We are a school robotics club entering this season's FIRST Tech Challenge. We need a robot that drives, gathers blocks from the floor and drops them into a high basket, and our students will build it.

1. Quantity: one robot for the season.
2. Rules: it starts inside a 457 mm cube and never measures more than 1,067 mm from end to end in play.
3. Blocks measure 89 x 38 x 38 mm and weigh 40 g. It carries one at a time and takes it from foam tiles at least 500 mm ahead of the robot. Blocks lie at any angle; tell us which ones the driver must line up for.
4. The basket's rim is 1,092 mm above the floor. The rise to full height takes no more than 1.5 s.
5. It moves in any direction without turning first, and reaches 1.4 m/s straight ahead.
6. Mass is at most 12 kg, so that one student can carry it.
7. Prescribed electrics: a 12 V, 3 Ah battery, 90.5 x 113.5 x 23 mm, with a 20 A fuse; two controllers, 143 x 103 x 29.5 mm, with four motor outputs each; one main switch within reach from outside.
8. A match lasts 2.5 minutes on one charge. Walls and other robots will hit the machine.
9. Any motor or servo can be changed between matches with hand tools in 20 minutes.
10. Our stock of brackets uses M4 holes on an 8 mm pitch and 14 mm bores on a 24 mm pitch. They should fit.
11. A team sign on both sides shows at least 160 x 65 mm.
12. Materials and bought parts cost no more than 3,000 dollars. Student labour is free.
13. The school has woodworking, welding, lathe, mill, saw and filament and resin printers. Local firms offer casting, moulding, sheet work, powder printing and coating, and we order from robotics and industrial suppliers.

---

**Two reaches from one small box**

The robot has to reach 500 mm forward at floor level and over 1,092 mm upward, from a 457 mm cube. My first thought is one telescoping arm that pitches. Held level, it carries about 0.6 kg of intake at 0.7 m, which is 0.6 x 9.81 x 0.7 = 4.1 N m. A common 12 V gearmotor with 19.2:1 reduction stalls at 2.4 N m, so the arm needs a further gear stage. I split the jobs. Level slides carry an intake forward, a vertical lift carries a tray, and the intake hands the block over inside the robot.

For the lift I take ball slides 20 x 8 x 300 mm with 230 mm of stroke. Three give 690 mm. With the tray's shoulder 211 mm up, that puts the shoulder at 901 mm, and a 96 mm arm pointing straight up still ends at 997 mm. Four give 920 mm and a shoulder at 1,131 mm. Three slides of 400 mm would also do, but then I buy two lengths and the closed robot grows by 100 mm. The extension uses slides of the same 300 mm length.

Forward I need 450 mm. Two slides at 225 mm would reach it, but each keeps only 72 mm of overlap to carry the overhanging intake. Three at 150 mm keep 147 mm, which halves the load on the balls. The slides' own stops set the stroke.

**Drive and frame**

Sideways travel calls for mecanum wheels, 104 mm in diameter. At 312 rpm they run at pi x 0.104 x 312 / 60 = 1.70 m/s. A wheel with full grip slips at 9.9 x 9.81 / 4 x 0.052 = 1.3 N m, and its motor stalls at 2.4 N m, so it slips before it stalls. Four motors in line with the wheels would fill the bay at both ends. I put them under the slides, back to back: two of 116 mm in a bay 236 mm wide leave 4 mm. A 5 mm pitch belt links each to its wheel.

Each wheel turns on a fixed stainless axle screwed to plates on both sides, so a knock doesn't bend a cantilever. The plates are 3 mm 6061, laser-cut, which needs no tooling for a single robot. A solid outer plate would weigh 0.61 kg, so I cut cells in it. Twelve turned posts hold the pods 56 mm wide. For a knock I take 10 g, about 1,000 N. If one post takes it all, 1,000 / 37.7 mm² at the threads is 27 MPa. Two sawn channels cross the bay.

**Driving seven slides with two motors**

A 3 mm pitch belt, 9 mm wide, pulls only the first stage of each stack. Cords round pulleys on the middle stages draw the others, so all move alike. The lift motor, 13.7:1 and 1.83 N m at stall, turns a pulley of 9.55 mm pitch radius: 192 N at the belt, or 48 N at the carriage. Standing still, the belt carries about (0.18 x (1 + 2 + 3) + 0.7 x 4) x 9.81 = 38 N, plus about 8 N from the coiled lead. That is a quarter of stall. Free speed is 4 x 0.435 = 1.74 m/s. At that load it falls to about 1.3 m/s, so the rise takes about 0.7 s plus acceleration.

The extension motor, 2.4 N m on a 40-tooth pulley, gives 126 N at the belt and 42 N at the intake. Accelerating about 0.9 kg of intake and slides at 1 g takes 9 N.

At the lift's stall the hardest-pulled cord carries 144 N. I use 1 mm braided polyethylene that breaks at 1,000 N. Each cord is wound taut on a turned peg. The upper pulley of the lift's second stage stands on a spacer, and at stall its cord pulls it with 2 x 96 = 192 N, 7 mm from the stage. On a loose M3 screw that makes 192 x 7 / 1.34 mm³ = 1,000 MPa, and the tray could drop. So a 1 mm aluminium bridge ties the screw's outer end to the next cord peg. While the peg's screw is tight, a loose pulley screw bends at only about 220 MPa. The lower pulley has no bridge: a loose screw there can bend, but that pulley only draws the lift down and can't drop the tray. Between the slides lie aluminium angles, sawn from bar and drilled; that is cheap, and one section serves all seven. The lift stands on a channel with the club's hole pattern. The extension stands on a bent plate, and I choose 5052 for it because 6061-T6 is likely to crack at a 4 mm bend radius in 3 mm sheet.

**Getting a loose block into the tray**

A claw would have to meet each block squarely. A roller with rubber whiskers forgives more. Its servo gives 0.46 N m, or 0.46 / 0.074 = 6 N at a whisker's tip, against a block that weighs 0.4 N. The block climbs a thin plastic blade and a ramp, and flares lead it between guides 100 mm apart. Then the arm folds up and the roller sweeps the block round a scoop into the tray. The gap under the spindle is 60 mm, because the block's square end measures 54 mm across its corners. This shell has too many curves for sheet metal, so it is powder-printed in PA12.

The other four servos are alike: 0.8 N m for long periods and 2.5 N m at stall.
- Intake pitch with a block needs at most 0.54 x 9.81 x 0.15 = 0.79 N m. This is the tightest, and is to be tested.
- The shoulder needs about 0.44 x 9.81 x 0.13 = 0.56 N m.
- The wrist needs under 0.2 N m.
- The jaw presses with 2.5 / 0.074 = 34 N at its tip when stalled.

Pitch, shoulder and wrist hubs each get an outer bearing, so the servos' own bearings don't carry the overhang alone. Tray, jaw and servo mount are PETG, printed at school.

**Leads, building and repair**

All five servos stalled, with the lamp, draw 14.6 A, so a 6 V, 15 A module feeds them. Coiled leads follow the lift and the extension, and both ends of each are tied or clipped so that the pull never reaches a plug. The battery sits in a strapped pocket on the right, beside the fuse and the main switch, which faces up.

The students join the side walls with the cross members, then add lift, extension, rear bar, tray and intake. Wheels and belts follow, then the outer plates. To change a drive motor they take off the outer plate, slide wheel, motor pulley and belt off together and remove the floor pan and the motor's four screws; the shaft then drops out through an open slot. On the left the outer plate carries both controllers, so that side is slower.

**Against the brief**

- One robot: met; nothing needs a mould or die.
- Starting cube: met at 453 long, 415 wide over the outside coil and 340 high over the lift's lead. Only 4 mm is spare in length and 42 mm in width, and the folded feet and the left lead's guard must keep within both.
- Length in play: 1,065 mm as drawn with the intake fully out and down and the tray inside. That is only 2 mm under the limit, which the tolerances of three slides and the whiskers can use up, so it isn't shown to be met. The controller must stop the extension short, for which the reach has 56 mm to spare; to be measured on the built robot. With the tray tipped out behind as well it would be about 1,113 mm. So the controller holds each extension slide at 40 mm while the lift is up or the tray is out, which takes off 3 x 110 = 330 mm and leaves about 783 mm, or more if the rear feet reach past the tray; this is met only with that limit. The intake's lip then lands only 556 - 330 = 226 mm ahead, so the robot can't gather while it scores.
- Reach: met; the intake's lip lands 556 mm ahead of the front wheels.
- Block angle: up to 30 degrees from crosswise is to be tested. Any angle is missed: the driver must line up for every block turned further than that, up to end-on.
- One block at a time: the tray is 95 mm wide inside, so it holds one block of 89 mm; the handover is to be tested.
- Basket: met in height. With the arm 20 degrees above level and the tray tipped, its lowest corner is at 1,112 mm. The block falls close behind the tail, so the robot must back right up; to be tested.
- Rise time: about 0.7 s by calculation; to be tested with acceleration.
- Driving: any direction, met. Speed is 1.70 m/s unloaded; 1.4 m/s on tiles is to be tested.
- Mass: met as drawn, at an estimated 9.9 kg; the feet, the lift's springs and the left lead's guard may add 2.1 kg at most.
- Electrics: met; six of eight motor outputs are used, and the switch cuts every drive.
- Match on one charge: met; 20 A for 2.5 minutes is 0.83 Ah of 3 Ah.
- Knocks: missed with the lift raised, when a push of 13.4 N at the tray tips the robot. With the lift down, to be tested, above all on the left, where a coiled lead stands out furthest. It carries the servos' commands and would be hit first, so it needs a guard, which isn't in the model yet.
- Repair in 20 minutes: to be tested, the left drive motors first.
- Brackets: met. The mast and the intake arm carry the pattern, but the lift's first slide covers the mast's bores. So the cross channels carry it too: on each, five bores have all four M4 holes round them, without which a bracket couldn't be screwed on.
- Signs: met, with 184 x 74 mm showing.
- Cost: not costed. One slide length, one section for the stages, laser-cut plates and school-printed parts serve it.

There are three weak spots, and all stay open. Raised, each lift slide overlaps by only 67 mm; the load on its balls in a knock must be checked against the maker's rating, and longer slides fitted if it is too high. A side push of 97 x 0.1565 / 1.13 = 13.4 N at the tray tips the robot. It can also go over its tail, because the lift stands above the rear axle. It could fall on a student, so feet must swing out at both sides and behind as the lift rises; their reach is to be worked out so that the robot still backs up to the basket, and they add mass and size. The lift has no mechanical brake, so it sinks when the power is cut. That can catch fingers, so springs must balance the 38 to 46 N at its first stage; their room, and whether the lift then stays put, are to be checked.

The feet, the springs and the guard are not in the model that follows. Next:
1. Draw the cures for tipping and sinking and the left lead's guard, and check the lift slides' load; release waits for all four.
2. Add up mass and cost with them before parts are ordered.

design.py (build123d, millimetres) builds the pieces and their assembly, and ends with product, the parts list, where each made piece names the folder of its shop programs. Its other words: bodies: what moves as one, the first standing still; joins: how the copies of a body hold; joints: a tree, each at 0 in the pose drawn; stops: copies that meet at the end of a range; couples: gears, screws, belts and cables; rolls: how it runs on the floor; cables: drawn only; order: each copy with the way it comes from, and how far; show: about six seconds of the product at work; along: threaded on before the wire is fixed; bends: pressed aside as the other moves; yearly: how many are made in a year; spec: the ratings, loads, sizes and flows of such a product; drives: what moves each axis; tools: tool points with their payload. Part 1 of 4:

FILE: design.py
"""FTC competition robot: mecanum base, level slides with a flip-down whisker intake, lift with a clamping tray."""

from math import acos, atan2, cos, degrees, dist, hypot, pi, radians, sin, sqrt, tan

from build123d import *


# ---- Sizes. The nose points to -x, the left side is -y. Pairs are (x, z) unless they say otherwise.

# Holes and the kit pattern
M3_CLEAR, M4_CLEAR, TAPPING_PILOT = 3.4, 4.3, 2.3
COUNTERSINKS = {M3_CLEAR: 6.72, M4_CLEAR: 8.96}  # ISO 10642 heads
GRID, BORE_PITCH, BORE, SHAFT, SHAFT_FLATS = 8, 24, 14, 8, 7  # goBILDA pattern, 8 mm REX shaft
SQUARE_16 = [(x, y) for x in (-GRID, GRID) for y in (-GRID, GRID)]
SQUARE_32 = [(2 * x, 2 * y) for x, y in SQUARE_16]
CHANNEL_W, CHANNEL_H, CHANNEL_WALL = 48, 12, 3
BEARING_W, BEARING_FLANGE, BEARING_FLANGE_D, BEARING_SPLIT = 5, 1, 15.6, 11  # flanged bearing 8 x 14 x 5
BEARING_SEAT = BORE - 0.014  # N7, with retaining compound
EDGE, LEAD_IN = 0.3, 0.5  # chamfers

# Chassis
PLATE, POD, HALF_WIDTH, HALF_LENGTH = 3, 56, 180, 216
PLATE_BOTTOM, NOSE_TOP, PLATE_TOP, STEP_X = 8, 102, 216, -91
BAY = HALF_WIDTH - POD - 2 * PLATE
STANDOFF_D = 8
SIGN_CENTRE, SIGN_SCREW_PITCH = (8, 55), (210, 82)
SIGN_SCREWS = [(SIGN_CENTRE[0] + i * SIGN_SCREW_PITCH[0] / 2, SIGN_CENTRE[1] + k * SIGN_SCREW_PITCH[1] / 2) for i in (-1, 1) for k in (-1, 1)]
POD_CORNERS = [(-210, 96), (210, 96)]
SIGN_FRAME, SIGN_WINDOW, SIGN_PLATE, SIGN_FRAME_T = (198, 98), (184, 74), (190, 82), 6
CELL_RADIUS = 2
CELLS = [
    [(-210, 83), (-201, 95), (-184, 95), (-185, 81), (-210, 76)],
    [(-178, 95), (-155, 95), (-147, 81), (-167, 60), (-178, 78)],
    [(-147, 95), (-106, 95), (-107, 78), (-141, 83)],
    [(-210, 70), (-187, 75), (-174, 50), (-187, 39), (-210, 50)],
    [(-159, 52), (-141, 76), (-113, 72), (-106, 55), (-120, 40), (-146, 37)],
    [(-210, 43), (-191, 33), (-187, 14), (-210, 14)],
    [(-184, 32), (-169, 42), (-151, 31), (-163, 14), (-180, 14)],
    [(-154, 14), (-143, 30), (-118, 33), (-108, 14)],
    [(-113, 37), (-100, 51), (-82, 46), (-82, 27), (-105, 22)],
    [(-84, 180), (-84, 195), (-71, 197), (-68, 209), (-53, 209), (-48, 190), (-70, 179)],
    [(-46, 209), (0, 209), (0, 195), (-19, 181), (-41, 192)],
    [(-64, 174), (-44, 185), (-22, 174), (-23, 153), (-59, 154)],
    [(-84, 172), (-70, 172), (-66, 152), (-84, 140)],
    [(-84, 128), (-63, 144), (-59, 116)],
    [(-56, 147), (-23, 146), (-22, 130), (-52, 113)],
    [(-43, 110), (-19, 123), (-5, 114), (-24, 99)],
    [(-15, 175), (3, 188), (13, 172), (10, 157), (-16, 154)],
    [(-16, 147), (12, 150), (27, 140), (1, 119), (-15, 128)],
    [(7, 209), (42, 209), (50, 191), (39, 182), (19, 177), (7, 195)],
    [(19, 170), (42, 176), (53, 184), (60, 169), (46, 155), (33, 145), (16, 156)],
    [(58, 190), (62, 209), (68, 209), (71, 197), (88, 196), (89, 183), (68, 176)],
    [(96, 209), (129, 209), (131, 196), (119, 170), (98, 183)],
    [(136, 209), (198, 209), (180, 192), (138, 197)],
    [(188, 184), (209, 197), (209, 153), (191, 157)],
    [(138, 190), (179, 182), (184, 158), (162, 149), (128, 164)],
    [(75, 169), (92, 177), (120, 161), (101, 146), (75, 141)],
    [(41, 142), (63, 160), (68, 149), (68, 125), (42, 121)],
    [(5, 110), (34, 135), (34, 104), (12, 98)],
    [(75, 133), (101, 137), (113, 111), (100, 103), (85, 103), (84, 119)],
    [(108, 140), (126, 156), (155, 142), (140, 122), (118, 117)],
    [(146, 117), (162, 135), (171, 113), (165, 99), (149, 94)],
    [(170, 141), (189, 151), (209, 145), (209, 124), (196, 115), (179, 116)],
    [(120, 109), (139, 114), (142, 92), (125, 80), (120, 87)],
    [(130, 71), (147, 86), (167, 92), (186, 75), (159, 60), (132, 65)],
    [(172, 98), (179, 108), (196, 107), (209, 85), (209, 78), (192, 78)],
    [(168, 54), (191, 70), (209, 71), (209, 49), (183, 38)],
    [(185, 31), (209, 42), (209, 14), (189, 14)],
    [(142, 33), (162, 45), (177, 33), (182, 14), (144, 14)],
    [(120, 72), (126, 60), (152, 51), (138, 40), (120, 48)],
    [(112, 44), (135, 33), (137, 14), (121, 14), (118, 23)],
    [(94, 74), (113, 78), (113, 51), (100, 45), (86, 58)],
    # Cells behind the sign
    [(-100, 84), (-84, 92), (-68, 76), (-79, 53), (-99, 58), (-104, 72)],
    [(-78, 98), (-66, 109), (-52, 106), (-30, 93), (-36, 76), (-62, 81)],
    [(-61, 74), (-36, 69), (-28, 48), (-50, 38), (-73, 51)],
    [(-75, 44), (-53, 32), (-52, 14), (-86, 14), (-76, 25)],
    [(-46, 32), (-25, 42), (-6, 30), (-8, 14), (-45, 14)],
    [(-23, 91), (0, 106), (7, 92), (2, 66), (-22, 51), (-29, 73)],
    [(14, 91), (37, 97), (50, 80), (36, 58), (9, 65)],
    [(-17, 46), (5, 59), (33, 52), (30, 33), (0, 35)],
    [(0, 28), (33, 26), (44, 14), (-1, 14)],
    [(42, 103), (43, 109), (78, 107), (78, 98), (73, 86), (56, 85)],
    [(56, 78), (74, 79), (87, 73), (79, 59), (54, 44), (42, 55)],
    [(40, 47), (52, 37), (72, 14), (53, 14), (37, 32)],
    [(60, 40), (82, 52), (98, 38), (110, 25), (104, 14), (81, 14)],
    [(85, 96), (104, 96), (108, 84), (92, 80), (80, 85)],
]
CROSS_X, CROSS_W, CROSS_H, CROSS_TOP = (-70, 88), 32, 40, 52
BLOCK_T, BLOCK_Z, PAN_T = 12, 31, 2
CROSS_SCREWS = [(x + dx, BLOCK_Z + dz) for x in CROSS_X for dx, dz in SQUARE_16]
PAN_SCREWS = [(x, side * (BAY - BLOCK_T / 2)) for x in CROSS_X for side in (-1, 1)]  # (x, y)
CABLE_WINDOW = (-4, 78, 122, 24)  # centre, width, height
BUMPER_AT, BUMPER_D, TAIL_EAR = (227, 46), 12, (56, 72)  # a bar across the tail guards the lift's motor; its ears slope between these heights
MOTOR_SLOT = SHAFT + 0.4  # a drive motor drops out through it when the floor pan is off

# Wheel drive
WHEEL_R, AXLE_X, WHEEL_INSET, WHEEL_HALF, WHEEL_CORE_D = 52, (-168, 160), 20.5, 15, 57
ROLLERS, ROLLER_R, ROLLER_END_R, ROLLER_HALF, WHEEL_PHASE = 10, 9, 7.1, 19, 10
HTD_TEETH, HTD_PITCH, HTD_BELT_LENGTH, HTD_BELT_W, HTD_FROM = 24, 5, 400, 9, 21
HTD_R = HTD_TEETH * HTD_PITCH / (2 * pi) - 0.57
DRIVE_CENTRES, DRIVE_MOTOR_Z = (HTD_BELT_LENGTH - HTD_TEETH * HTD_PITCH) / 2, 32
DRIVE_RUN = sqrt(DRIVE_CENTRES**2 - (WHEEL_R - DRIVE_MOTOR_Z) ** 2)
DRIVE_MOTOR_X = (AXLE_X[0] + DRIVE_RUN, AXLE_X[1] - DRIVE_RUN)
MOTOR_D, MOTOR_L, MOTOR_SHAFT_L, MOTOR_BOSS_ANGLE = 37, 116, 23.5, 25  # goBILDA 5203
TRACKER_X, TRACKER_Z, TRACKER_SIDE, TRACKER_WHEEL_R = (142, 190), 26.5, 43, 16
TRACKER_SCREWS = [(x + dx, TRACKER_Z) for x in TRACKER_X for dx in (-GRID, GRID)]

# Electrics
HUB_SIZE, HUB_BASE, HUB_H, HUB_DECK, HUB_HOLES = (143, 103), 12, 29.5, (119, 67), (128, 88)  # REV hub
HUB_CENTRES, HUB_STANDOFF = [(-12, 159), (141, 159)], 22.5
HUB_CORNERS = [(i * HUB_HOLES[0] / 2, k * HUB_HOLES[1] / 2) for i in (-1, 1) for k in (-1, 1)]
HUB_SCREWS = [(x + dx, z + dz) for x, z in HUB_CENTRES for dx, dz in HUB_CORNERS]
PORT_PITCH, PORT_LEVEL, PORT_DEPTH, PLUG = 13, 21.5, 7, (8, 6, 19)
MODULE, MODULE_AT, MODULE_HOLES = (74, 36, 16), (100, 72), [(-30, -10), (30, -10)]  # the servos' power module
BATTERY = (90.5, 113.5, 23)  # REV slim battery
HOLDER_WALL, HOLDER_PAD, BATTERY_X, BATTERY_FLOOR = 2.4, 5, 60, 95
BATTERY_SCREWS = [(x, z) for x, z in HUB_SCREWS if abs(x - BATTERY_X) < 20]
FINGER_NOTCH, STRAP_X, STRAP_W, STRAP_T = 45, 64.5, 10, 1.2
LEAD_DEPTH, BATTERY_LEADS_Z, SWITCH_LEADS_Z = 14.5, (204, 193), (124, 170)
FUSE, FUSE_AT, BATTERY_PLUG_Z, BATTERY_PLUG_L = (14, 26, 11), (128.8, 179), 146, 22
SWITCH_BOX, SWITCH_X, SWITCH_SCREWS = (136, 189, 110), 197, [(162, 142), (183, 187)]  # box: from x, to x, bottom
SWITCH_CUTOUT, SWITCH_BODY_H, SWITCH_TABS, SWITCH_TAB_L = (30, 11), 18, (0, 10), 9  # 30 A rocker with 6.3 mm tabs
CLIP_D, CLIP_W, CLIP_TAB, CLIP_EYE = 5, 8, 2, (7.5, 3.5)  # P-clip: the cable's centre beside and above its screw's seat

# Slides and stages: s runs along the stroke, w across toward the cords, t through the stack
SLIDE_L, SLIDE_W, SLIDE_T, SLIDE_WEB = 300, 20, 8, 2.2  # section
STROKE = {"lift": 230, "extension": 150}  # of each slide; with the tray inside, the extension's stops keep the robot within the game's 42 inches
STAGE_W, STAGE_H, STAGE_WALL, STAGE_FACE, STAGE_MID = 25, 10, 3, 15, 5.5
STAGE_PITCH = SLIDE_T + STAGE_WALL
ODD_HOLES, EVEN_HOLES, INNER_HOLES, ACCESS_D = (48, 144, 264), (34, 96, 274), (20, 120, 284), 6.5  # each outer rail's last screw lies amid the raised lift's overlap
IDLER_S, PEG_S = (9, 291), (26, 42)  # of the cord that draws back, and of the one that draws out
ANCHOR_PEG_S, POST_S, ANCHOR_W = 266, 252, 18  # where both start: on the stage before, or on the frame
CORD_IDLER_D, CORD_IDLER_W, CORD_RADIUS, CORD_SPACER = 10, 4, 4.5, 5
REELS = {"Cord peg": 5, "Cord post": 7.5}  # lengths of the flanged drums that the cords end on
REEL_D, REEL_DRUM, REEL_FLANGE, REEL_GROOVE, REEL_BORE, KNOT_HOLE, KNOT_HOLES = 10, 6, 1, 3, 3.1, 1.2, [(-4, 0), (4, 0)]
KEEPER, KEEPER_WALL, KEEPER_W, KEEPER_GAP = (5, 10), 1, 8, 0.3  # an angle over each sheave keeps the 1 mm cord in its groove
CLAMP_S, CLAMP_L, CLAMP_H, CLAMP_LIP = {"lift": 24, "extension": 46}, 18, 7, 0.8
CLAMP_POSTS = {"lift": (-4, 18, 40), "extension": (-4, 18)}  # the spacers under each clamp's plate, from the clamp's middle
# 3GT belts, 9 wide, bear the stall of their motors: 192 N on the lift, 126 N on the extension
GT3_PITCH, GT3_BACK, GT3_TOOTH, GT3_W, GT3_PLANE, GT3_SMALL, GT3_LARGE, GT3_IDLER_L = 3, 1.3, (1.9, 1.2), 9, 6, 20, 40, 12  # pitch and teeth
SLACKEN, TIGHTEN = 2, 3  # an idler's travel in its slot
GT3_R = {teeth: teeth * GT3_PITCH / (2 * pi) - 0.38 for teeth in (GT3_SMALL, GT3_LARGE)}

# Lift
MAST_X, MAST_FOOT, MAST_L, LIFT_X, LIFT_FOOT, LIFT_STAGES = 165, 18, 312, 163, 30, 4
MAST_Y = -BAY + CHANNEL_H
MAST_SCREWS = [(MAST_X + dx, z) for dx in (-2 * GRID, 2 * GRID) for z in (26, 90)]
LIFT_BELT_X, LIFT_MOTOR_Z, LIFT_IDLER_Z = 206, 26, 308
HOME_SCREWS, MAGNET_AT, MAGNET, TIE_Z = [(MAST_X - 2 * GRID, z) for z in (306, 322)], (292, -4), (8, 2), 274  # the magnet's place
BRACKET_SCREWS = [(MAST_X + 2 * GRID, z) for _, z in HOME_SCREWS]
CARRIAGE_BAR_L, CLIP_S, CLIP_SPACER, BUMPER_CLIP_Y = 290, 284, 25, -70  # the lift's coil hangs between two clips

# Extension
SPINE_Y, SLIDE_REAR_X, SLIDE_Z, EXTENSION_STAGES = -33, 205, 80, 3
SPINE_TOP, SPINE_FOOT, SPINE_BEND, SPINE_SCREW_Y = 102.5, 28, 4, -17
STRAND_Z, EXTENSION_MOTOR_X, EXTENSION_IDLER_X = 109, 194, -95
EXTENSION_MOTOR_Z, EXTENSION_IDLER_Z = STRAND_Z + GT3_R[GT3_LARGE], STRAND_Z + GT3_R[GT3_SMALL]
SPINE_SCREW_PAIR = (-6, 6)  # a 7 mm socket fits on each nut inside the cross channel
SPINE_SCREWS_X = [x + dx for x in CROSS_X for dx in SPINE_SCREW_PAIR]

# Standard servo, from its output axis and the face of its tabs
SERVO_BODY, SERVO_OFFSET, SERVO_BELOW, SERVO_TAB, SERVO_WINDOW, SERVO_WINDOW_R = (40, 20), -10, 29.5, 2.5, (40.6, 20.6), 2.1
SERVO_SCREWS = [(SERVO_OFFSET + dx, y) for dx in (-24, 24) for y in (-5, 5)]
SPLINE_TOP, HORN_FACE, HORN_D, HORN_PILOT, HORN_SHORT, HORN_LONG = 13.5, 18, 32, 2, 30, 36

# Intake: u runs along the arm, w across it toward the rear
PIVOT, ARM_ANGLE, MOUNT_T, INTAKE_BAR_L = (-143, 75), 70, 8, 327
INTAKE_DOWN = 180 - ARM_ANGLE + 0.9  # the lip lies on the floor
MOUNT_BOLT, PIVOT_POSTS, PIVOT_POST_L = (-114, 80), [(-101, 75), (-101, 86)], 24
LUG_W, LUG_T, LUG_L, MOUNT_HALF = 8, 3, 8, 22  # the coil is tied to a lug on the mount
SHELL_BACK, SHELL_LIP, SHELL_FLOOR, SHELL_HALF = 117, 183, -72, 68
SHELL_BACK_T, SHELL_FLOOR_T, SHELL_CHEEK_T, SHELL_PAD = 3, 4, 3.2, 10
ROLLER_AT, SHELL_R = (165, 16), 43  # (u, w)
# The game's block is 88.9 x 38.1 x 38.1, its diagonal 96.7; the driver meets it within 30 degrees of crosswise.
# It climbs a plastic blade and a ramp, is centred by two guides, and is swept round a scoop and through a throat of 60 under the spindle
RAMP_TOP, RAMP_ANGLE, LIP_EDGE, BLADE = 165, 12, 1, (12.7, 0.25)
GUIDE_HALF, GUIDE_T, GUIDE_TOP, FLARE_TOP, FLARE_H = 50, 2, 140, 170, 62
TROUGH, TROUGH_LEVEL, TROUGH_RISE = 99, 27, 10  # its face, the w at which it starts to rise toward the tray, and the angle
TROUGH_BACK, SCOOP_R = TROUGH - SHELL_BACK_T, GUIDE_TOP - TROUGH  # the trough stands out under the cheeks
ANGLE_FOOT, ANGLE_LEG, ANGLE_WALL, ANGLE_L, ANGLE_SCREW = 13, 25, 3, 41, (8, 14)
ANGLE_BOLTS = [(10 * GRID, w) for w in (-2 * GRID, 2 * GRID)]
ARM_WEB = (HORN_FACE, HORN_FACE + CHANNEL_WALL)
SHELL_SCREWS = [(k * ANGLE_SCREW[1], y) for k in (-1, 1) for y in (ARM_WEB[0] - ANGLE_SCREW[0], ARM_WEB[1] + ANGLE_SCREW[0])]  # (w, y)
SENSOR_AT, SENSOR, SENSOR_SCREW, SENSOR_PAD = (132, -45), (16, 28, 3), 9.5, 4  # (u, w) on the far cheek
SPINDLE_D, COLLAR_D, COLLAR_L, SPINDLE_BORE_L, WHISKER_HOLE = 12, 15, 10, 12.2, 7.5
SPINDLE_ENDS = (-SHELL_HALF - BEARING_W + BEARING_FLANGE, SHELL_HALF + SHELL_PAD - HORN_FACE - HORN_PILOT)
WHISKER_D, WHISKER_REACH, WHISKERS = 7.9, 74, [(-38, -60), (-12, 20), (12, 70), (38, -60)]  # (y, angle from the arm); the outer two strike together
CAP_D, CAP_T, CAP_CIRCLE = 29, 6, 11.5
CAP_SCREWS = [(CAP_CIRCLE * cos(radians(a)), CAP_CIRCLE * sin(radians(a))) for a in (0, 120, 240)]

# Outtake: in the head, a runs rearward along the tray's floor and b upward, from the wrist
SHOULDER, OUTTAKE_L, OUTTAKE_DROOP, OUTTAKE_W, OUTTAKE_T, HEAD_TILT = (114, 211), 96, 10, 16, 4, 10
CARRIAGE_SPAN, CARRIAGE_H = (-36, 60), 10
CARRIAGE_Y = MAST_Y + LIFT_STAGES * STAGE_PITCH
CARRIAGE_SCREWS = (-2 * GRID, 0, 2 * GRID)  # above the shoulder, on the slide's centre line
CARRIAGE_S = tuple(SHOULDER[1] + dz - LIFT_FOOT for dz in CARRIAGE_SCREWS)
SERVO_SEAT = -(CARRIAGE_Y + 2 * HORN_FACE + OUTTAKE_T)
GRID_PLATE, HEAD_HALF, GRID_SCREWS = (-40, 16, -28, 36), 47.5, [(-12, -24), (4, -24)]
TRAY_FLOOR, TRAY_LIP, TRAY_BACK, TRAY_END, TRAY_T, BULKHEAD_T = -55, -55, -20, 8, 3, 8
TRAY_SIDE_T, TRAY_FLARE, TRAY_HEEL = 4, (14, 3), -42  # the mouth is flared so far in and so wide; the sides rise to the heel, clear of the belt
JAW_AT, JAW_OPEN, JAW_T, JAW_GAP = (24, -6), 12, 4, 38
SHOULDER_POSTS = [(x, 2 * GRID) for x in (-2 * GRID, 2 * GRID)]  # under the arm's swing
ARM_CLIP, HEAD_CLIP = 6 * GRID, (17, 16.5)  # the clips of the wrist's leads: along the arm, and on the bulkhead's rear edge
LAMP_B, LAMP_BOARD, LAMP_SCREW, LAMP_HOLE = 24.5, (32, 14, 1.6), 13, 2.4


# ---- Features. Each acts on the part that is being built.

CUT = Mode.SUBTRACT
STANDING = (Align.CENTER, Align.CENTER, Align.MIN)


def cylinders(d, z0, z1, points=((0, 0),), mode=Mode.ADD, plane=Plane.XY):
    with Locations(*(plane.location * Pos(x, y, z0) for x, y in points)):
        Cylinder(d / 2, z1 - z0, align=STANDING, mode=mode)


def holes(d, z0, z1, points=((0, 0),), plane=Plane.XY):
    cylinders(d, z0, z1, points, CUT, plane)


def block(x0, x1, y0, y1, z0, z1, mode=Mode.ADD):
    with Locations((x0, y0, z0)):
        Box(x1 - x0, y1 - y0, z1 - z0, align=Align.MIN, mode=mode)


def countersinks(d, plane, points, depth=PLATE):
    with Locations(*(plane.location * Pos(p) for p in points)):
        CounterSinkHole(d / 2, COUNTERSINKS[d] / 2, depth, 90)


def circles(d, points, mode=CUT):
    with Locations(*points):
        Circle(d / 2, mode=mode)


def outline(points, radius=0, plane=Plane.XY):
    """A polygon with rounded corners."""
    turn = sum(a[0] * b[1] - a[1] * b[0] for a, b in zip(points, points[1:] + points[:1]))
    with BuildSketch(plane) as sketch:
        Polygon(*(points if turn > 0 else points[::-1]), align=None)
        if radius:
            fillet(sketch.vertices(), radius)
    return sketch.sketch


def turned(points, mode=Mode.ADD):
    """Revolves a profile of (radius, z) about z."""
    revolve(outline(points, plane=Plane.XZ), Axis.Z, mode=mode)


def hexagon(flats, z):
    with BuildSketch(Plane.XY.offset(z)) as sketch:
        RegularPolygon(flats / 2, 6, major_radius=False, rotation=30)
    return sketch.sketch


def rex(z, play=0):
    """The kit's shaft: a hexagon with its corners turned off, a flat toward +x."""
    with BuildSketch(Plane.XY.offset(z)) as sketch:
        RegularPolygon((SHAFT_FLATS + play) / 2, 6, major_radius=False, rotation=30)
        Circle((SHAFT - 0.1 + play) / 2, mode=Mode.INTERSECT)
    return sketch.sketch


def spline_25t(z, play=0):
    return outline([((r + play) * cos(k * pi / 25), (r + play) * sin(k * pi / 25)) for k, r in enumerate([2.95, 2.7] * 25)], plane=Plane.XY.offset(z))


def toothed(radius, teeth, groove, depth, z):
    """A timing pulley's section, with round-bottomed grooves."""
    with BuildSketch(Plane.XY.offset(z)) as sketch:
        Circle(radius)
        with PolarLocations(radius, teeth):
            SlotOverall(2 * depth, groove, mode=CUT)
    return sketch.sketch


def tangent_points(r0, r1, centres):
    """Where a straight strand touches a circle at the origin and one on +x."""
    a = acos((r0 - r1) / centres)
    return (r0 * cos(a), r0 * sin(a)), (centres + r1 * cos(a), r1 * sin(a))


def loop(r0, r1, centres):
    (x0, y0), (x1, y1) = tangent_points(r0, r1, centres)
    with BuildSketch() as sketch:
        with BuildLine():
            Line((x0, y0), (x1, y1))
            ThreePointArc((x1, y1), (centres + r1, 0), (x1, -y1))
            Line((x1, -y1), (x0, -y0))
            ThreePointArc((x0, -y0), (-r0, 0), (x0, y0))
        make_face()
    return sketch.sketch


def idler_slot(x, z, angle):
    """The slot in which a belt's idler is set; the belt tightens toward the angle."""
    with Locations(Pos(x, z) * Rot(0, 0, angle) * Pos((TIGHTEN - SLACKEN) / 2, 0)):
        SlotCenterToCenter(SLACKEN + TIGHTEN, M4_CLEAR, mode=CUT)


def bearing_seat(mouth):
    """A reamed bore through a plate, with its lead-in on the plane."""
    with Locations(mouth):
        CounterSinkHole(BEARING_SEAT / 2, BEARING_SEAT / 2 + EDGE, PLATE, 90)


def channel_stock(x0, x1, width=CHANNEL_W, height=CHANNEL_H):
    block(x0, x1, -width / 2, width / 2, 0, height)
    block(x0, x1, CHANNEL_WALL - width / 2, width / 2 - CHANNEL_WALL, CHANNEL_WALL, height, CUT)


def kit_pattern(x0, x1):
    """The bores and the small holes of a kit channel's web."""
    bores = [(x, 0) for x in range(x0 + BORE_PITCH, x1 - 12, BORE_PITCH)]
    small = [(x, y) for x in range(x0 + GRID, x1 - 4, GRID) for y in (-2 * GRID, 2 * GRID)]
    return bores, small + [(x + dx, dy) for x, _ in bores for dx, dy in SQUARE_16]


def flange_pattern(x0, x1, height=CHANNEL_H):
    return [(x, height - 4) for x in range(x0 + GRID, x1 - 4, GRID)]


# ---- Chassis


def make_outer_plate():
    with BuildPart() as part:
        extrude(outline([(-HALF_LENGTH, PLATE_BOTTOM), (HALF_LENGTH, PLATE_BOTTOM), (HALF_LENGTH, PLATE_TOP), (STEP_X, PLATE_TOP), (STEP_X, NOSE_TOP), (-HALF_LENGTH, NOSE_TOP)], 3), PLATE)
        extrude([outline(cell, CELL_RADIUS).face() for cell in CELLS], PLATE, mode=CUT)
        holes(M4_CLEAR, 0, PLATE, SIGN_SCREWS + POD_CORNERS + [(x, WHEEL_R) for x in AXLE_X])
        holes(M3_CLEAR, 0, PLATE, HUB_SCREWS + SWITCH_SCREWS)
    return part.part


def inner_plate(screws):
    motors, tail = [(x, DRIVE_MOTOR_Z) for x in DRIVE_MOTOR_X], BUMPER_AT[0] + BUMPER_D / 2
    with BuildPart() as part:
        with BuildSketch():
            add(outline([(-HALF_LENGTH, PLATE_BOTTOM), (tail, PLATE_BOTTOM), (tail, TAIL_EAR[0]), (HALF_LENGTH, TAIL_EAR[1]), (HALF_LENGTH, NOSE_TOP), (-HALF_LENGTH, NOSE_TOP)], 3))
            circles(M4_CLEAR, SIGN_SCREWS + POD_CORNERS + [(x, WHEEL_R) for x in AXLE_X] + CROSS_SCREWS + [BUMPER_AT] + screws)
            circles(M4_CLEAR, [(x + dx, z + dz) for x, z in motors for dx, dz in SQUARE_16])
            with Locations(*[(x, PLATE_BOTTOM) for x, _ in motors]):
                SlotCenterToCenter(2 * (DRIVE_MOTOR_Z - PLATE_BOTTOM), MOTOR_SLOT, rotation=90, mode=CUT)
        extrude(amount=PLATE)
    return part.part


MODULE_SCREWS = [(MODULE_AT[0] + dx, MODULE_AT[1] + dz) for dx, dz in MODULE_HOLES]
BELT_SCREW, PULLEY_HOLE = POD_CORNERS[1], 26  # the screw beside the lift's belt is countersunk, and the lift's pulley reaches into the hole


def make_left_inner_plate():
    with BuildPart() as part:
        add(inner_plate(MAST_SCREWS))
        with BuildSketch():
            with Locations(CABLE_WINDOW[:2]):
                SlotOverall(*CABLE_WINDOW[2:])
        extrude(amount=PLATE, mode=CUT)
        holes(PULLEY_HOLE, 0, PLATE, [(LIFT_BELT_X, LIFT_MOTOR_Z)])
        holes(M3_CLEAR, 0, PLATE, MODULE_SCREWS)
        countersinks(M4_CLEAR, Plane((*BELT_SCREW, 0), z_dir=(0, 0, -1)), [(0, 0)])
    return part.part


def make_right_inner_plate():
    return inner_plate(TRACKER_SCREWS)


def standoff(d, length, thread, depth):
    with BuildPart() as part:
        turned([(0, 0), (d / 2 - EDGE, 0), (d / 2, EDGE), (d / 2, length - EDGE), (d / 2 - EDGE, length), (0, length)])
        holes(thread, 0, depth)
        holes(thread, length - depth, length)
    return part.part


POD_THREAD, HUB_STANDOFF_D = 14, 6


def make_pod_standoff():
    return standoff(STANDOFF_D, POD, 4, POD_THREAD)


def make_hub_standoff():
    return standoff(HUB_STANDOFF_D, HUB_STANDOFF, 3, HUB_STANDOFF / 2)


def make_pivot_standoff():
    return standoff(STANDOFF_D, PIVOT_POST_L, 4, PIVOT_POST_L / 2)


BUMPER_CLIP = BAY + BUMPER_CLIP_Y


def make_bumper():
    with BuildPart() as part:
        add(standoff(BUMPER_D, 2 * BAY, 4, POD_THREAD))
        holes(3, -BUMPER_D / 2, BUMPER_D / 2, [(0, BUMPER_CLIP)], Plane.YZ)
    return part.part


STRAND_W = {"lift": LIFT_BELT_X - GT3_R[GT3_SMALL] - LIFT_X, "extension": STRAND_Z - SLIDE_Z}  # the toothed side of the strand that is clamped
CLAMP_SPACER = {axis: round(w - GT3_BACK - PLATE - STAGE_FACE, 1) for axis, w in STRAND_W.items()}
SPACERS = {  # outside, bore, length
    "Axle spacer": (10, SHAFT + 0.1, WHEEL_INSET - WHEEL_HALF - BEARING_FLANGE - 0.25),
    "Mast spacer": (8, M4_CLEAR, CHANNEL_H - CHANNEL_WALL),
    "Cord spacer": (5, 3.1, CORD_SPACER),
    "Bridge spacer": (5, 3.1, CORD_IDLER_W),
    "Clip spacer": (6, 3.1, CLIP_SPACER),
    "Lift clamp spacer": (6, 3.1, CLAMP_SPACER["lift"]),
    "Extension clamp spacer": (6, 3.1, CLAMP_SPACER["extension"]),
}


def spacer(name):
    d, bore, length = SPACERS[name]
    with BuildPart() as part:
        cylinders(d, 0, length)
        holes(bore, 0, length)
    return part.part


def make_axle_spacer():
    return spacer("Axle spacer")


def make_mast_spacer():
    return spacer("Mast spacer")


def make_cord_spacer():
    return spacer("Cord spacer")


def make_bridge_spacer():
    return spacer("Bridge spacer")


def make_clip_spacer():
    return spacer("Clip spacer")


def make_lift_clamp_spacer():
    return spacer("Lift clamp spacer")


def make_extension_clamp_spacer():
    return spacer("Extension clamp spacer")


CROSS_WEB_HOLES = [(SPINE_SCREW_Y, y) for y in SPINE_SCREW_PAIR]
CROSS_BORES = [(x, 0) for x in range(-96, 97, BORE_PITCH) if abs(x - SPINE_SCREW_Y) > 10]
CROSS_KIT_HOLES = [(x + dx, dy) for x, _ in CROSS_BORES for dx, dy in SQUARE_16 if abs(x + dx) < 100 and x + dx != -GRID]  # clear of the end blocks and the spine's foot
CROSS_FLANGE_HOLES = [(side * (BAY - BLOCK_T / 2), CROSS_TOP - BLOCK_Z) for side in (-1, 1)]


def make_cross_channel():
    with BuildPart() as part:
        channel_stock(-BAY, BAY, CROSS_W, CROSS_H)
        holes(BORE, 0, CHANNEL_WALL, CROSS_BORES)
        holes(M4_CLEAR, 0, CHANNEL_WALL, CROSS_WEB_HOLES + CROSS_KIT_HOLES)
        holes(M4_CLEAR, -CROSS_W, CROSS_W, CROSS_FLANGE_HOLES, Plane.XZ)
    return part.part


BLOCK_HALF, BLOCK_LOW, BLOCK_HIGH = CROSS_W / 2 - CHANNEL_WALL - 0.05, PLATE_BOTTOM + PAN_T - BLOCK_Z, CROSS_TOP - CHANNEL_WALL - BLOCK_Z
BLOCK_CORNER, BLOCK_THREAD = 2, 10


def make_end_block():
    with BuildPart() as part:
        extrude(outline([(-BLOCK_HALF, BLOCK_LOW), (BLOCK_HALF, BLOCK_LOW), (BLOCK_HALF, BLOCK_HIGH), (-BLOCK_HALF, BLOCK_HIGH)], BLOCK_CORNER), BLOCK_T)
        holes(4, 0, BLOCK_T, SQUARE_16)
        holes(4, -BLOCK_HALF, BLOCK_HALF, [(0, BLOCK_T / 2)], Plane.YZ)
        holes(4, -BLOCK_LOW - BLOCK_THREAD, -BLOCK_LOW, [(0, BLOCK_T / 2)], Plane.XZ)
    return part.part


def make_floor_pan():
    with BuildPart() as part:
        with BuildSketch():
            with Locations((sum(CROSS_X) / 2, 0)):
                RectangleRounded(CROSS_X[1] - CROSS_X[0] + CROSS_W, 2 * BAY - 0.4, 4)
            circles(M4_CLEAR + 0.2, PAN_SCREWS)
        extrude(amount=PAN_T)
    return part.part


def make_sign_frame():
    (dx, dz), ear_h = (v / 2 for v in SIGN_SCREW_PITCH), 32
    with BuildPart() as part:
        with BuildSketch():
            Rectangle(*SIGN_FRAME)
            with GridLocations(2 * (dx - 6), SIGN_FRAME[1] - ear_h, 2, 2):
                RectangleRounded(24, ear_h, 5)
            Rectangle(*SIGN_WINDOW, mode=CUT)
            circles(M4_CLEAR, [(x, k * (dz - n * GRID)) for x in (-dx, dx) for k in (-1, 1) for n in range(3)])
        extrude(amount=SIGN_FRAME_T)
        Box(SIGN_PLATE[0] + 0.6, SIGN_PLATE[1] + 0.6, PLATE + 0.2, align=STANDING, mode=CUT)
    return part.part


def make_sign():
    with BuildPart() as part:
        with BuildSketch():
            RectangleRounded(*SIGN_PLATE, 2)
        extrude(amount=PLATE)
    return part.part


POCKET_BACK, POCKET_DEPTH, BATTERY_TOP = HOLDER_PAD + HOLDER_WALL, BATTERY[2] + 1, BATTERY_FLOOR + BATTERY[1]
HOLDER_FRONT = POCKET_BACK + POCKET_DEPTH + HOLDER_WALL


def make_battery_holder():
    half, (left, right) = BATTERY[0] / 2 + 0.5, (STRAP_X + k * (STRAP_W / 2 + 0.5) for k in (-1, 1))
    with BuildPart() as part:
        block(BATTERY_X - half - HOLDER_WALL, BATTERY_X + half + HOLDER_WALL, BATTERY_FLOOR - 3, PLATE_TOP, HOLDER_PAD, HOLDER_FRONT)
        fillet(part.edges().filter_by(Axis.Y), 3)
        block(BATTERY_X - 14, BATTERY_X + 23, BATTERY_FLOOR - 3, PLATE_TOP, 0, HOLDER_PAD)
        block(BATTERY_X - half, BATTERY_X + half, BATTERY_FLOOR, PLATE_TOP, POCKET_BACK, POCKET_BACK + POCKET_DEPTH, CUT)
        holes(TAPPING_PILOT, 0, POCKET_BACK, BATTERY_SCREWS)
        # A finger notch in each end wall, and the strap's slots just over the pack
        with BuildSketch(Plane.YZ.offset(BATTERY_X)):
            with Locations((PLATE_TOP, POCKET_BACK + POCKET_DEPTH / 2)):
                RectangleRounded(2 * FINGER_NOTCH, POCKET_DEPTH, 8)
        extrude(amount=half + HOLDER_WALL, both=True, mode=CUT)
        block(left, right, BATTERY_TOP - 0.8, BATTERY_TOP + STRAP_T, HOLDER_PAD, HOLDER_FRONT, CUT)
        block(left, right, BATTERY_TOP - 0.8, PLATE_TOP, HOLDER_PAD - 2, HOLDER_PAD, CUT)
    return part.part


def make_battery_strap():
    """It runs across the pack through both slots, and closes on itself over the rim."""
    left, right = STRAP_X - STRAP_W / 2, STRAP_X + STRAP_W / 2
    with BuildPart() as part:
        block(left, right, BATTERY_TOP, PLATE_TOP + STRAP_T, HOLDER_PAD - STRAP_T, HOLDER_FRONT + STRAP_T)
        fillet(part.edges().filter_by(Axis.X), STRAP_T)
        block(left, right, BATTERY_TOP + STRAP_T, PLATE_TOP, HOLDER_PAD, HOLDER_FRONT, CUT)
        block(left, right, PLATE_TOP + STRAP_T, PLATE_TOP + 2 * STRAP_T, HOLDER_PAD, HOLDER_FRONT)
    return part.part


SWITCH_DEPTH, SWITCH_LID, CUP_WALL, CUP_H = 24, 2, 1.6, 10


def make_switch_holder():
    x0, x1, bottom = SWITCH_BOX
    (x, z), (length, width), seat = FUSE_AT, SWITCH_CUTOUT, FUSE_AT[1] - FUSE[1] / 2
    edge, half = x - FUSE[0] / 2 - 0.2, FUSE[2] / 2 + 0.2
    with BuildPart() as part:
        block(x0, x1, bottom, PLATE_TOP, 0, SWITCH_DEPTH)
        fillet(part.edges().filter_by(Axis.Y).group_by(Axis.Z)[-1], 3)
        block(x1 - 3, HALF_LENGTH, PLATE_TOP - SWITCH_LID, PLATE_TOP, 0, SWITCH_DEPTH)
        for depth in (0, SWITCH_DEPTH - HOLDER_WALL):
            extrude(outline([(x1 - 3, PLATE_TOP), (x1 - 3, PLATE_TOP - 11), (HALF_LENGTH, PLATE_TOP - 4), (HALF_LENGTH, PLATE_TOP)], plane=Plane.XY.offset(depth)), HOLDER_WALL)
        block(x0 + HOLDER_WALL, x1 - HOLDER_WALL, bottom, PLATE_TOP - SWITCH_LID, POCKET_BACK, SWITCH_DEPTH - HOLDER_WALL, CUT)
        block(SWITCH_X - length / 2, SWITCH_X + length / 2, PLATE_TOP - SWITCH_BODY_H - 2, PLATE_TOP, LEAD_DEPTH - width / 2, LEAD_DEPTH + width / 2, CUT)
        holes(TAPPING_PILOT, 0, POCKET_BACK, SWITCH_SCREWS)
        for wall, height in zip((x0, x1 - HOLDER_WALL), SWITCH_LEADS_Z):
            holes(8, wall, wall + HOLDER_WALL, [(height, LEAD_DEPTH)], Plane.YZ)  # the lead to the switch
        # The fuse holder stands in a cup, slit for its lead
        block(edge - CUP_WALL, x0, seat - CUP_WALL, seat + CUP_H, LEAD_DEPTH - half - CUP_WALL, LEAD_DEPTH + half + CUP_WALL)
        block(edge, x0, seat, seat + CUP_H, LEAD_DEPTH - half, LEAD_DEPTH + half, CUT)
        block(x - 2, x + 2, seat - CUP_WALL, seat + CUP_H, LEAD_DEPTH - 2, SWITCH_DEPTH, CUT)
    return part.part


# ---- Wheel drive: z runs from the wheel's middle toward the inner plate

AXLE_SEAT, AXLE_COLLAR_D, AXLE_STEP = SHAFT - 0.01, 10, WHEEL_INSET + WHEEL_HALF + BEARING_FLANGE
HTD_TO = HTD_FROM + HTD_BELT_W + 1


def make_axle():
    seat, collar = AXLE_SEAT / 2, AXLE_COLLAR_D / 2
    with BuildPart() as part:
        turned([(0, 0), (seat - LEAD_IN, 0), (seat, LEAD_IN), (seat, AXLE_STEP), (collar, AXLE_STEP), (collar, POD - EDGE), (collar - EDGE, POD), (0, POD)])
        holes(4, 0, POD_THREAD)
        holes(4, POD - POD_THREAD, POD)
    return part.part


def htd_teeth():
    extrude(toothed(HTD_R, HTD_TEETH, 3.1, 2.15, HTD_FROM), HTD_TO - HTD_FROM)
    turned([(0, HTD_TO), (HTD_R, HTD_TO), (HTD_R + 1.2, HTD_TO + 1.2), (HTD_R + 1.2, HTD_TO + 1.8), (0, HTD_TO + 1.8)])


def make_wheel_pulley():
    with BuildPart() as part:
        cylinders(56, WHEEL_HALF, HTD_FROM)
        htd_teeth()
        holes(AXLE_COLLAR_D + 2, WHEEL_HALF, HTD_TO + 2)
        turned([(0, WHEEL_HALF), (8.3, WHEEL_HALF), (8.3, WHEEL_HALF + 1.2), (0, WHEEL_HALF + 9.5)], CUT)
        holes(5, WHEEL_HALF, HTD_FROM, SQUARE_32)
    return part.part


SHAFT_END = POD - WHEEL_INSET + PLATE - MOTOR_SHAFT_L
PULLEY_END = SHAFT_END - 2


def make_motor_pulley():
    with BuildPart() as part:
        turned([(0, PULLEY_END), (14, PULLEY_END), (HTD_R + 2.5, HTD_FROM - 1), (HTD_R + 2.5, HTD_FROM), (0, HTD_FROM)])
        htd_teeth()
        extrude(rex(SHAFT_END, 0.2), HTD_TO + 2 - SHAFT_END, mode=CUT)
        holes(M4_CLEAR, PULLEY_END, SHAFT_END)
    return part.part


def roller_places(hand):
    return [Rot(0, 0, k * 360 / ROLLERS) * Pos(0, WHEEL_R - ROLLER_R, 0) * Rot(0, 45 * hand, 0) for k in range(ROLLERS)]


def make_roller():
    with BuildPart() as part:
        with BuildSketch(Plane.XZ):
            with BuildLine():
                Polyline((ROLLER_END_R, ROLLER_HALF), (2.05, ROLLER_HALF), (2.05, -ROLLER_HALF), (ROLLER_END_R, -ROLLER_HALF))
                ThreePointArc((ROLLER_END_R, -ROLLER_HALF), (ROLLER_R, 0), (ROLLER_END_R, ROLLER_HALF))
            make_face()
        revolve(axis=Axis.Z)
    return part.part


def mecanum_hub(hand):
    with BuildPart() as carrier:
        cylinders(4, -ROLLER_HALF - 0.3, ROLLER_HALF + 0.3)
        extrude(outline([(-5, -13), (5, -13), (5, 1), (2.5, 4.5), (-2.5, 4.5), (-5, 1)], plane=Plane.XY.offset(ROLLER_HALF + 0.3)), 2)
        extrude(hexagon(5.5, ROLLER_HALF + 2.3), 2.4)
        mirror(about=Plane.XY)
    with BuildPart() as part:
        cylinders(68, WHEEL_HALF - 2, WHEEL_HALF)
        cylinders(68, -WHEEL_HALF, 2 - WHEEL_HALF)
        with Locations(*roller_places(hand)):
            add(carrier.part)
        holes(WHEEL_CORE_D, -2 * WHEEL_HALF, 2 * WHEEL_HALF)
    return part.part


def make_wheel_core():
    with BuildPart() as part:
        cylinders(WHEEL_CORE_D, -WHEEL_HALF, WHEEL_HALF)
        cylinders(WHEEL_CORE_D + 4, 2 - WHEEL_HALF, WHEEL_HALF - 2)
        holes(BORE, -WHEEL_HALF, WHEEL_HALF)
        holes(M4_CLEAR, -WHEEL_HALF, WHEEL_HALF, SQUARE_32)
    return part.part


def make_left_hand_wheel():
    return mecanum_hub(-1)


def make_right_hand_wheel():
    return mecanum_hub(1)


def belt(r0, r1, centres, back, width):
    # A toothed belt is drawn as its back, without the teeth
    with BuildPart() as part:
        extrude(loop(r0 + back, r1 + back, centres), width)
        extrude(loop(r0 + 0.02, r1 + 0.02, centres), width, mode=CUT)
    return part.part


def make_drive_belt():
    return belt(HTD_R, HTD_R, DRIVE_CENTRES, 1.5, HTD_BELT_W)


def make_bearing_outer():
    r, split = BORE / 2, BEARING_SPLIT / 2
    with BuildPart() as part:
        turned([(split, BEARING_FLANGE), (BEARING_FLANGE_D / 2, BEARING_FLANGE), (BEARING_FLANGE_D / 2, 0), (r, 0), (r, BEARING_FLANGE - BEARING_W), (split, BEARING_FLANGE - BEARING_W)])
        holes(BEARING_SPLIT + 1, -2.3, -0.7)
    return part.part


def make_bearing_inner():
    with BuildPart() as part:
        cylinders(BEARING_SPLIT - 0.08, BEARING_FLANGE - BEARING_W, BEARING_FLANGE)
        cylinders(BEARING_SPLIT + 0.92, -2.26, -0.74)
        holes(SHAFT, -BEARING_W, BEARING_W)
    return part.part


def make_motor():
    with BuildPart() as part:
        turned([(0, 0), (17, 0), (18, -1), (18, 76 - MOTOR_L), (MOTOR_D / 2, 76 - MOTOR_L), (MOTOR_D / 2, 1 - MOTOR_L), (MOTOR_D / 2 - 1, -MOTOR_L), (0, -MOTOR_L)])
        with Locations(Rot(0, 0, MOTOR_BOSS_ANGLE) * Pos(20.5, 0, 3 - MOTOR_L)):
            Box(8, 11, 12, align=STANDING)
        holes(SHAFT + 0.08, -8, 0)
        holes(4, -8, 0, SQUARE_16)
    return part.part


def make_motor_shaft():
    with BuildPart() as part:
        cylinders(SHAFT, -7.95, 1)
        extrude(rex(1), MOTOR_SHAFT_L - 1)
        holes(4, MOTOR_SHAFT_L - 10, MOTOR_SHAFT_L)
    return part.part


TRACKER_HOLES = [(dx, TRACKER_Z) for dx in (-GRID, GRID)]


def make_tracker():
    half = TRACKER_SIDE / 2
    with BuildPart() as part:
        extrude(outline([(-half, -half), (half, -half), (half, half), (-half, half)], 3, Plane.XY.offset(6)), 41)
        block(-17.5, 17.5, -5.05, 5.05, 6, 34, CUT)
        cylinders(4, -7, 7, [(0, TRACKER_WHEEL_R)], plane=Plane.XZ)
        holes(4, -half, 8 - half, TRACKER_HOLES, Plane.XZ)
        holes(4, half - 8, half, TRACKER_HOLES, Plane.YZ)
    return part.part


def make_tracker_wheel():
    with BuildPart() as part:
        cylinders(2 * TRACKER_WHEEL_R, -5, 5)
        fillet(part.edges().filter_by(GeomType.CIRCLE), 4)
        holes(4.08, -5, 5)
    return part.part


# ---- Slides, stages and their drives


def make_slide_outer(axis):
    half = SLIDE_W / 2
    with BuildPart() as part:
        block(0, SLIDE_L, -half, half, 0, SLIDE_T - 0.6)
        block(0, SLIDE_L, 2 - half, half - 2, SLIDE_WEB, SLIDE_T, CUT)
        holes(2.08, 0, SLIDE_L, [(y, 4.8) for y in (2 - half, half - 2)], Plane.YZ)
        for s in (0, STROKE[axis] + 6):
            block(s, s + 3, 3.6, 5.6, SLIDE_WEB, 4.8)
        holes(M3_CLEAR, 0, SLIDE_WEB, [(s, 0) for s in ODD_HOLES + EVEN_HOLES])
        holes(ACCESS_D, 0, SLIDE_WEB, [(s, 0) for s in INNER_HOLES])
    return part.part


def make_slide_inner():
    half, web = SLIDE_W / 2 - 2.04, SLIDE_T - SLIDE_WEB
    with BuildPart() as part:
        block(3, SLIDE_L, -half, half, SLIDE_WEB + 0.4, SLIDE_T)
        block(3, SLIDE_L, 2 - half, half - 2, SLIDE_WEB, web, CUT)
        cylinders(2, 3, SLIDE_L, [(y, 4.8) for y in (2 - SLIDE_W / 2, SLIDE_W / 2 - 2)], plane=Plane.YZ)
        block(3, 6, 3.6, 5.6, 3.2, web)
        holes(M3_CLEAR, web, SLIDE_T, [(s, 0) for s in INNER_HOLES])
        holes(ACCESS_D, web, SLIDE_T, [(s, 0) for s in ODD_HOLES + EVEN_HOLES + CARRIAGE_S])
    return part.part


def on_slide(s_values):
    return [(STAGE_FACE, s) for s in s_values]


CLAMP_HOLES = {s + ds for axis, s in CLAMP_S.items() for ds in CLAMP_POSTS[axis]}
MIDDLE_HOLES = {*IDLER_S, *PEG_S, ANCHOR_PEG_S}
MOUNT_HOLES = [(STAGE_FACE + SLIDE_Z - z, SLIDE_REAR_X - x) for x, z in [MOUNT_BOLT] + PIVOT_POSTS]
STAGES = {  # length; tapped M3 and plain holes of the long leg as (y, z); tapped M3 of the short leg
    "Odd stage": (SLIDE_L, on_slide(INNER_HOLES + EVEN_HOLES), {ACCESS_D: on_slide(ODD_HOLES), MAGNET[0] + 0.1: [(STAGE_FACE - MAGNET_AT[1], MAGNET_AT[0])]}, sorted(MIDDLE_HOLES | CLAMP_HOLES)),
    "Even stage": (SLIDE_L, on_slide(INNER_HOLES + ODD_HOLES), {ACCESS_D: on_slide(EVEN_HOLES)}, sorted(MIDDLE_HOLES)),
    "Carriage stage": (CARRIAGE_BAR_L, on_slide(INNER_HOLES + CARRIAGE_S), {ACCESS_D: on_slide(EVEN_HOLES)}, (*PEG_S, CLIP_S)),
    "Intake stage": (INTAKE_BAR_L, on_slide(INNER_HOLES), {ACCESS_D: on_slide(ODD_HOLES), M4_CLEAR: MOUNT_HOLES}, PEG_S),
}


def stage(name):
    length, tapped, plain, side = STAGES[name]
    with BuildPart() as part:
        extrude(outline([(0, 0), (STAGE_H, 0), (STAGE_H, STAGE_WALL), (STAGE_WALL, STAGE_WALL), (STAGE_WALL, STAGE_W), (0, STAGE_W)]), length)
        holes(3, 0, STAGE_WALL, tapped, Plane.YZ)
        for d, points in plain.items():
            holes(d, 0, STAGE_WALL, points, Plane.YZ)
        holes(3, -STAGE_WALL, 0, [(STAGE_MID, s) for s in side], Plane.XZ)
    return part.part


def make_odd_stage():
    return stage("Odd stage")


def make_even_stage():
    return stage("Even stage")


def make_carriage_stage():
    return stage("Carriage stage")


def make_intake_stage():
    return stage("Intake stage")


def make_cord_idler_inner():
    with BuildPart() as part:
        cylinders(5, 0, CORD_IDLER_W)
        cylinders(6, 1.5, 2.5)
        holes(3.05, 0, CORD_IDLER_W)
    return part.part


def make_cord_idler_outer():
    rim = CORD_IDLER_D / 2
    with BuildPart() as part:
        turned([(2.54, 0.5), (rim, 0.5), (rim, 0.9), (3.9, 2), (rim, 3.1), (rim, 3.5), (2.54, 3.5)])
        holes(6.08, 1.46, 2.54)
    return part.part


KEEPER_HOLE = (CORD_IDLER_D / 2 + KEEPER_GAP + KEEPER_WALL, 0)
BRIDGE_L, BRIDGE_HOLE = 36, (KEEPER_HOLE[0] + IDLER_S[1] - ANCHOR_PEG_S, 0)


def keeper_angle(long, points):
    short = KEEPER[0]
    with BuildPart() as part:
        extrude(outline([(0, 0), (short, 0), (short, KEEPER_WALL), (KEEPER_WALL, KEEPER_WALL), (KEEPER_WALL, long), (0, long)]), KEEPER_W / 2, both=True)
        holes(REEL_BORE, 0, KEEPER_WALL, points, Plane.YZ)
    return part.part


def make_cord_keeper():
    return keeper_angle(KEEPER[1], [KEEPER_HOLE])


def make_cord_bridge():
    """A keeper that runs on to the next peg, so that the sheave's screw is held at its outer end too."""
    return keeper_angle(BRIDGE_L, [KEEPER_HOLE, BRIDGE_HOLE])


def reel(name):
    """A flanged drum. The cord is knotted through one hole of its top flange, and a pin in the other winds it up before the screw locks it."""
    length, rim, drum = REELS[name], REEL_D / 2, REEL_DRUM / 2
    top = length - REEL_FLANGE
    with BuildPart() as part:
        turned([(0, 0), (rim, 0), (rim, top - REEL_GROOVE), (drum, top - REEL_GROOVE), (drum, top), (rim, top), (rim, length), (0, length)])
        holes(REEL_BORE, 0, length)
        holes(KNOT_HOLE, top, length, KNOT_HOLES)
    return part.part


def make_cord_peg():
    return reel("Cord peg")


def make_cord_post():
    return reel("Cord post")


def gt3_wheel(teeth):
    """Teeth between two flanges; z = 0 is the face of the plate that carries it."""
    low, high = GT3_PLANE - GT3_W / 2 - 0.3, GT3_PLANE + GT3_W / 2 + 0.3
    extrude(toothed(GT3_R[teeth], teeth, *GT3_TOOTH, low), high - low)
    cylinders(2 * GT3_R[teeth] + 4, low - 0.8, low)
    cylinders(2 * GT3_R[teeth] + 4, high, high + 0.8)


GT3_HUB_D, GT3_HUB_END, GT3_SET_SCREW = 15, 18.5, 15

def gt3_pulley(teeth):
    with BuildPart() as part:
        gt3_wheel(teeth)
        cylinders(GT3_HUB_D, GT3_PLANE + GT3_W / 2 + 1, GT3_HUB_END)
        extrude(rex(0, 0.04), GT3_HUB_END, mode=CUT)
        holes(4, 0, GT3_HUB_D, [(0, GT3_SET_SCREW)], Plane.YZ)
    return part.part


def make_lift_pulley():
    return gt3_pulley(GT3_SMALL)


def make_extension_pulley():
    return gt3_pulley(GT3_LARGE)


def make_belt_idler():
    with BuildPart() as part:
        gt3_wheel(GT3_SMALL)
        holes(7.08, 0, GT3_IDLER_L)
        holes(8.08, 4.96, 8.04)
    return part.part


def make_belt_idler_sleeve():
    with BuildPart() as part:
        cylinders(7, 0, GT3_IDLER_L)
        cylinders(8, 5, 8)
        holes(4.1, 0, GT3_IDLER_L)
    return part.part


def make_lift_belt():
    return belt(GT3_R[GT3_SMALL], GT3_R[GT3_SMALL], LIFT_IDLER_Z - LIFT_MOTOR_Z, GT3_BACK, GT3_W)


def make_extension_belt():
    return belt(GT3_R[GT3_LARGE], GT3_R[GT3_SMALL], dist((EXTENSION_MOTOR_X, EXTENSION_MOTOR_Z), (EXTENSION_IDLER_X, EXTENSION_IDLER_Z)), GT3_BACK, GT3_W)


# A clamp is drawn along s and u, which runs from its stage's back toward the belt
CLAMP_BELT = {"lift": SLIDE_T + GT3_PLANE, "extension": SLIDE_T + PLATE + GT3_PLANE}  # u of the belt's middle
CLAMP_SCREWS = {axis: [(s, u - GT3_W / 2 - 3.5) for s in (-4.5, 4.5)] for axis, u in CLAMP_BELT.items()}


def clamp_plate(axis):
    """The belt's back lies on it; it stands on a row of spacers on the first stage."""
    half, end, reach, foot = CLAMP_L / 2, CLAMP_POSTS[axis][-1] + 5, CLAMP_BELT[axis] + GT3_W / 2, -STAGE_H - 0.5
    with BuildPart() as part:
        extrude(outline([(-half, foot), (end, foot), (end, -0.5), (half, 4), (half, reach), (-half, reach)], 1), PLATE)
        holes(M3_CLEAR, 0, PLATE, [(s, -STAGE_MID) for s in CLAMP_POSTS[axis]])
        holes(3, 0, PLATE, CLAMP_SCREWS[axis])
    return part.part


def belt_clamp(axis):
    """A jaw with six of the belt's teeth. It stands on its heel and on the belt, so that its screws squeeze the belt on the plate; a lip closes the far side."""
    half, (near, far), (width, depth) = CLAMP_L / 2, (CLAMP_BELT[axis] + k * (GT3_W / 2 + 0.05) for k in (-1, 1)), GT3_TOOTH
    with BuildPart() as part:
        block(-half, half, 0, far + CLAMP_LIP, GT3_BACK, CLAMP_H)
        block(-half, half, 0, 2, 0, GT3_BACK)
        block(-half, half, far, far + CLAMP_LIP, -1, GT3_BACK)
        with BuildSketch(Plane.XZ.offset(-far)):
            with Locations((0, GT3_BACK)):
                with GridLocations(GT3_PITCH, 0, CLAMP_L // GT3_PITCH, 1):
                    SlotOverall(2 * depth, width, rotation=90)
        extrude(amount=far - near, mode=CUT)
        holes(M3_CLEAR, 0, CLAMP_H, CLAMP_SCREWS[axis])
    return part.part


def make_lift_clamp_plate():
    return clamp_plate("lift")


def make_extension_clamp_plate():
    return clamp_plate("extension")


def make_lift_clamp():
    return belt_clamp("lift")


def make_extension_clamp():
    return belt_clamp("extension")


MAST_ANCHOR = (LIFT_FOOT + POST_S - MAST_FOOT, MAST_X - LIFT_X - ANCHOR_W)
MAST_TAPPED = [(LIFT_FOOT + s - MAST_FOOT, MAST_X - LIFT_X) for s in ODD_HOLES] + [MAST_ANCHOR]


def make_mast():
    bores, small = kit_pattern(0, MAST_L)
    with BuildPart() as part:
        channel_stock(0, MAST_L)
        holes(BORE, 0, CHANNEL_WALL, bores)
        holes(M4_CLEAR, 0, CHANNEL_WALL, [p for p in small if p != MAST_ANCHOR])
        holes(3, 0, CHANNEL_WALL, MAST_TAPPED)
        holes(M4_CLEAR, -CHANNEL_W, CHANNEL_W, flange_pattern(0, MAST_L), Plane.XZ)
    return part.part


LIFT_MOTOR_SCREWS = [(LIFT_BELT_X + dx, LIFT_MOTOR_Z + dz) for dx, dz in SQUARE_16]


def make_lift_motor_plate():
    x, z, edge = LIFT_BELT_X, LIFT_MOTOR_Z, MAST_X + CHANNEL_W / 2
    with BuildPart() as part:
        extrude(outline([(edge - 15, z - 16), (x + 16, z - 16), (x + 16, z + 18), (edge, z + 18), (edge, 98), (edge - 15, 98)], 4), PLATE)
        holes(M4_CLEAR, 0, PLATE, MAST_SCREWS[2:])
        countersinks(M4_CLEAR, Plane.XY.offset(PLATE), LIFT_MOTOR_SCREWS)
        holes(SHAFT + 4, 0, PLATE, [(x, z)])
    return part.part


def make_idler_bracket():
    x, z, edge = LIFT_BELT_X, LIFT_IDLER_Z, MAST_X + CHANNEL_W / 2
    with BuildPart() as part:
        with BuildSketch():
            Polygon((edge - 15, z - 10), (x + 7, z - 10), (x + 7, z + 9), (edge, z + 9), (edge, z + 21), (edge - 15, z + 21), align=None)
            fillet(vertices(), 4)
            circles(M4_CLEAR, BRACKET_SCREWS)
            idler_slot(x, z, 90)
        extrude(amount=PLATE)
    return part.part


SPINE_SPAN = (SLIDE_REAR_X - SLIDE_L, EXTENSION_MOTOR_X + 18)
SPINE_ROOT = CROSS_TOP + PLATE + SPINE_BEND
SPINE_TAPPED = [(SLIDE_REAR_X - s, SLIDE_Z) for s in ODD_HOLES] + [(SLIDE_REAR_X - POST_S, SLIDE_Z + ANCHOR_W)]
SPINE_MOTOR_SCREWS = [(EXTENSION_MOTOR_X + dx, EXTENSION_MOTOR_Z + dz) for dx, dz in SQUARE_16]
SPINE_HOME_SCREWS = [(SLIDE_REAR_X - z + LIFT_FOOT, SLIDE_Z + x - LIFT_X) for x, z in HOME_SCREWS]  # a home switch stands at each stack alike
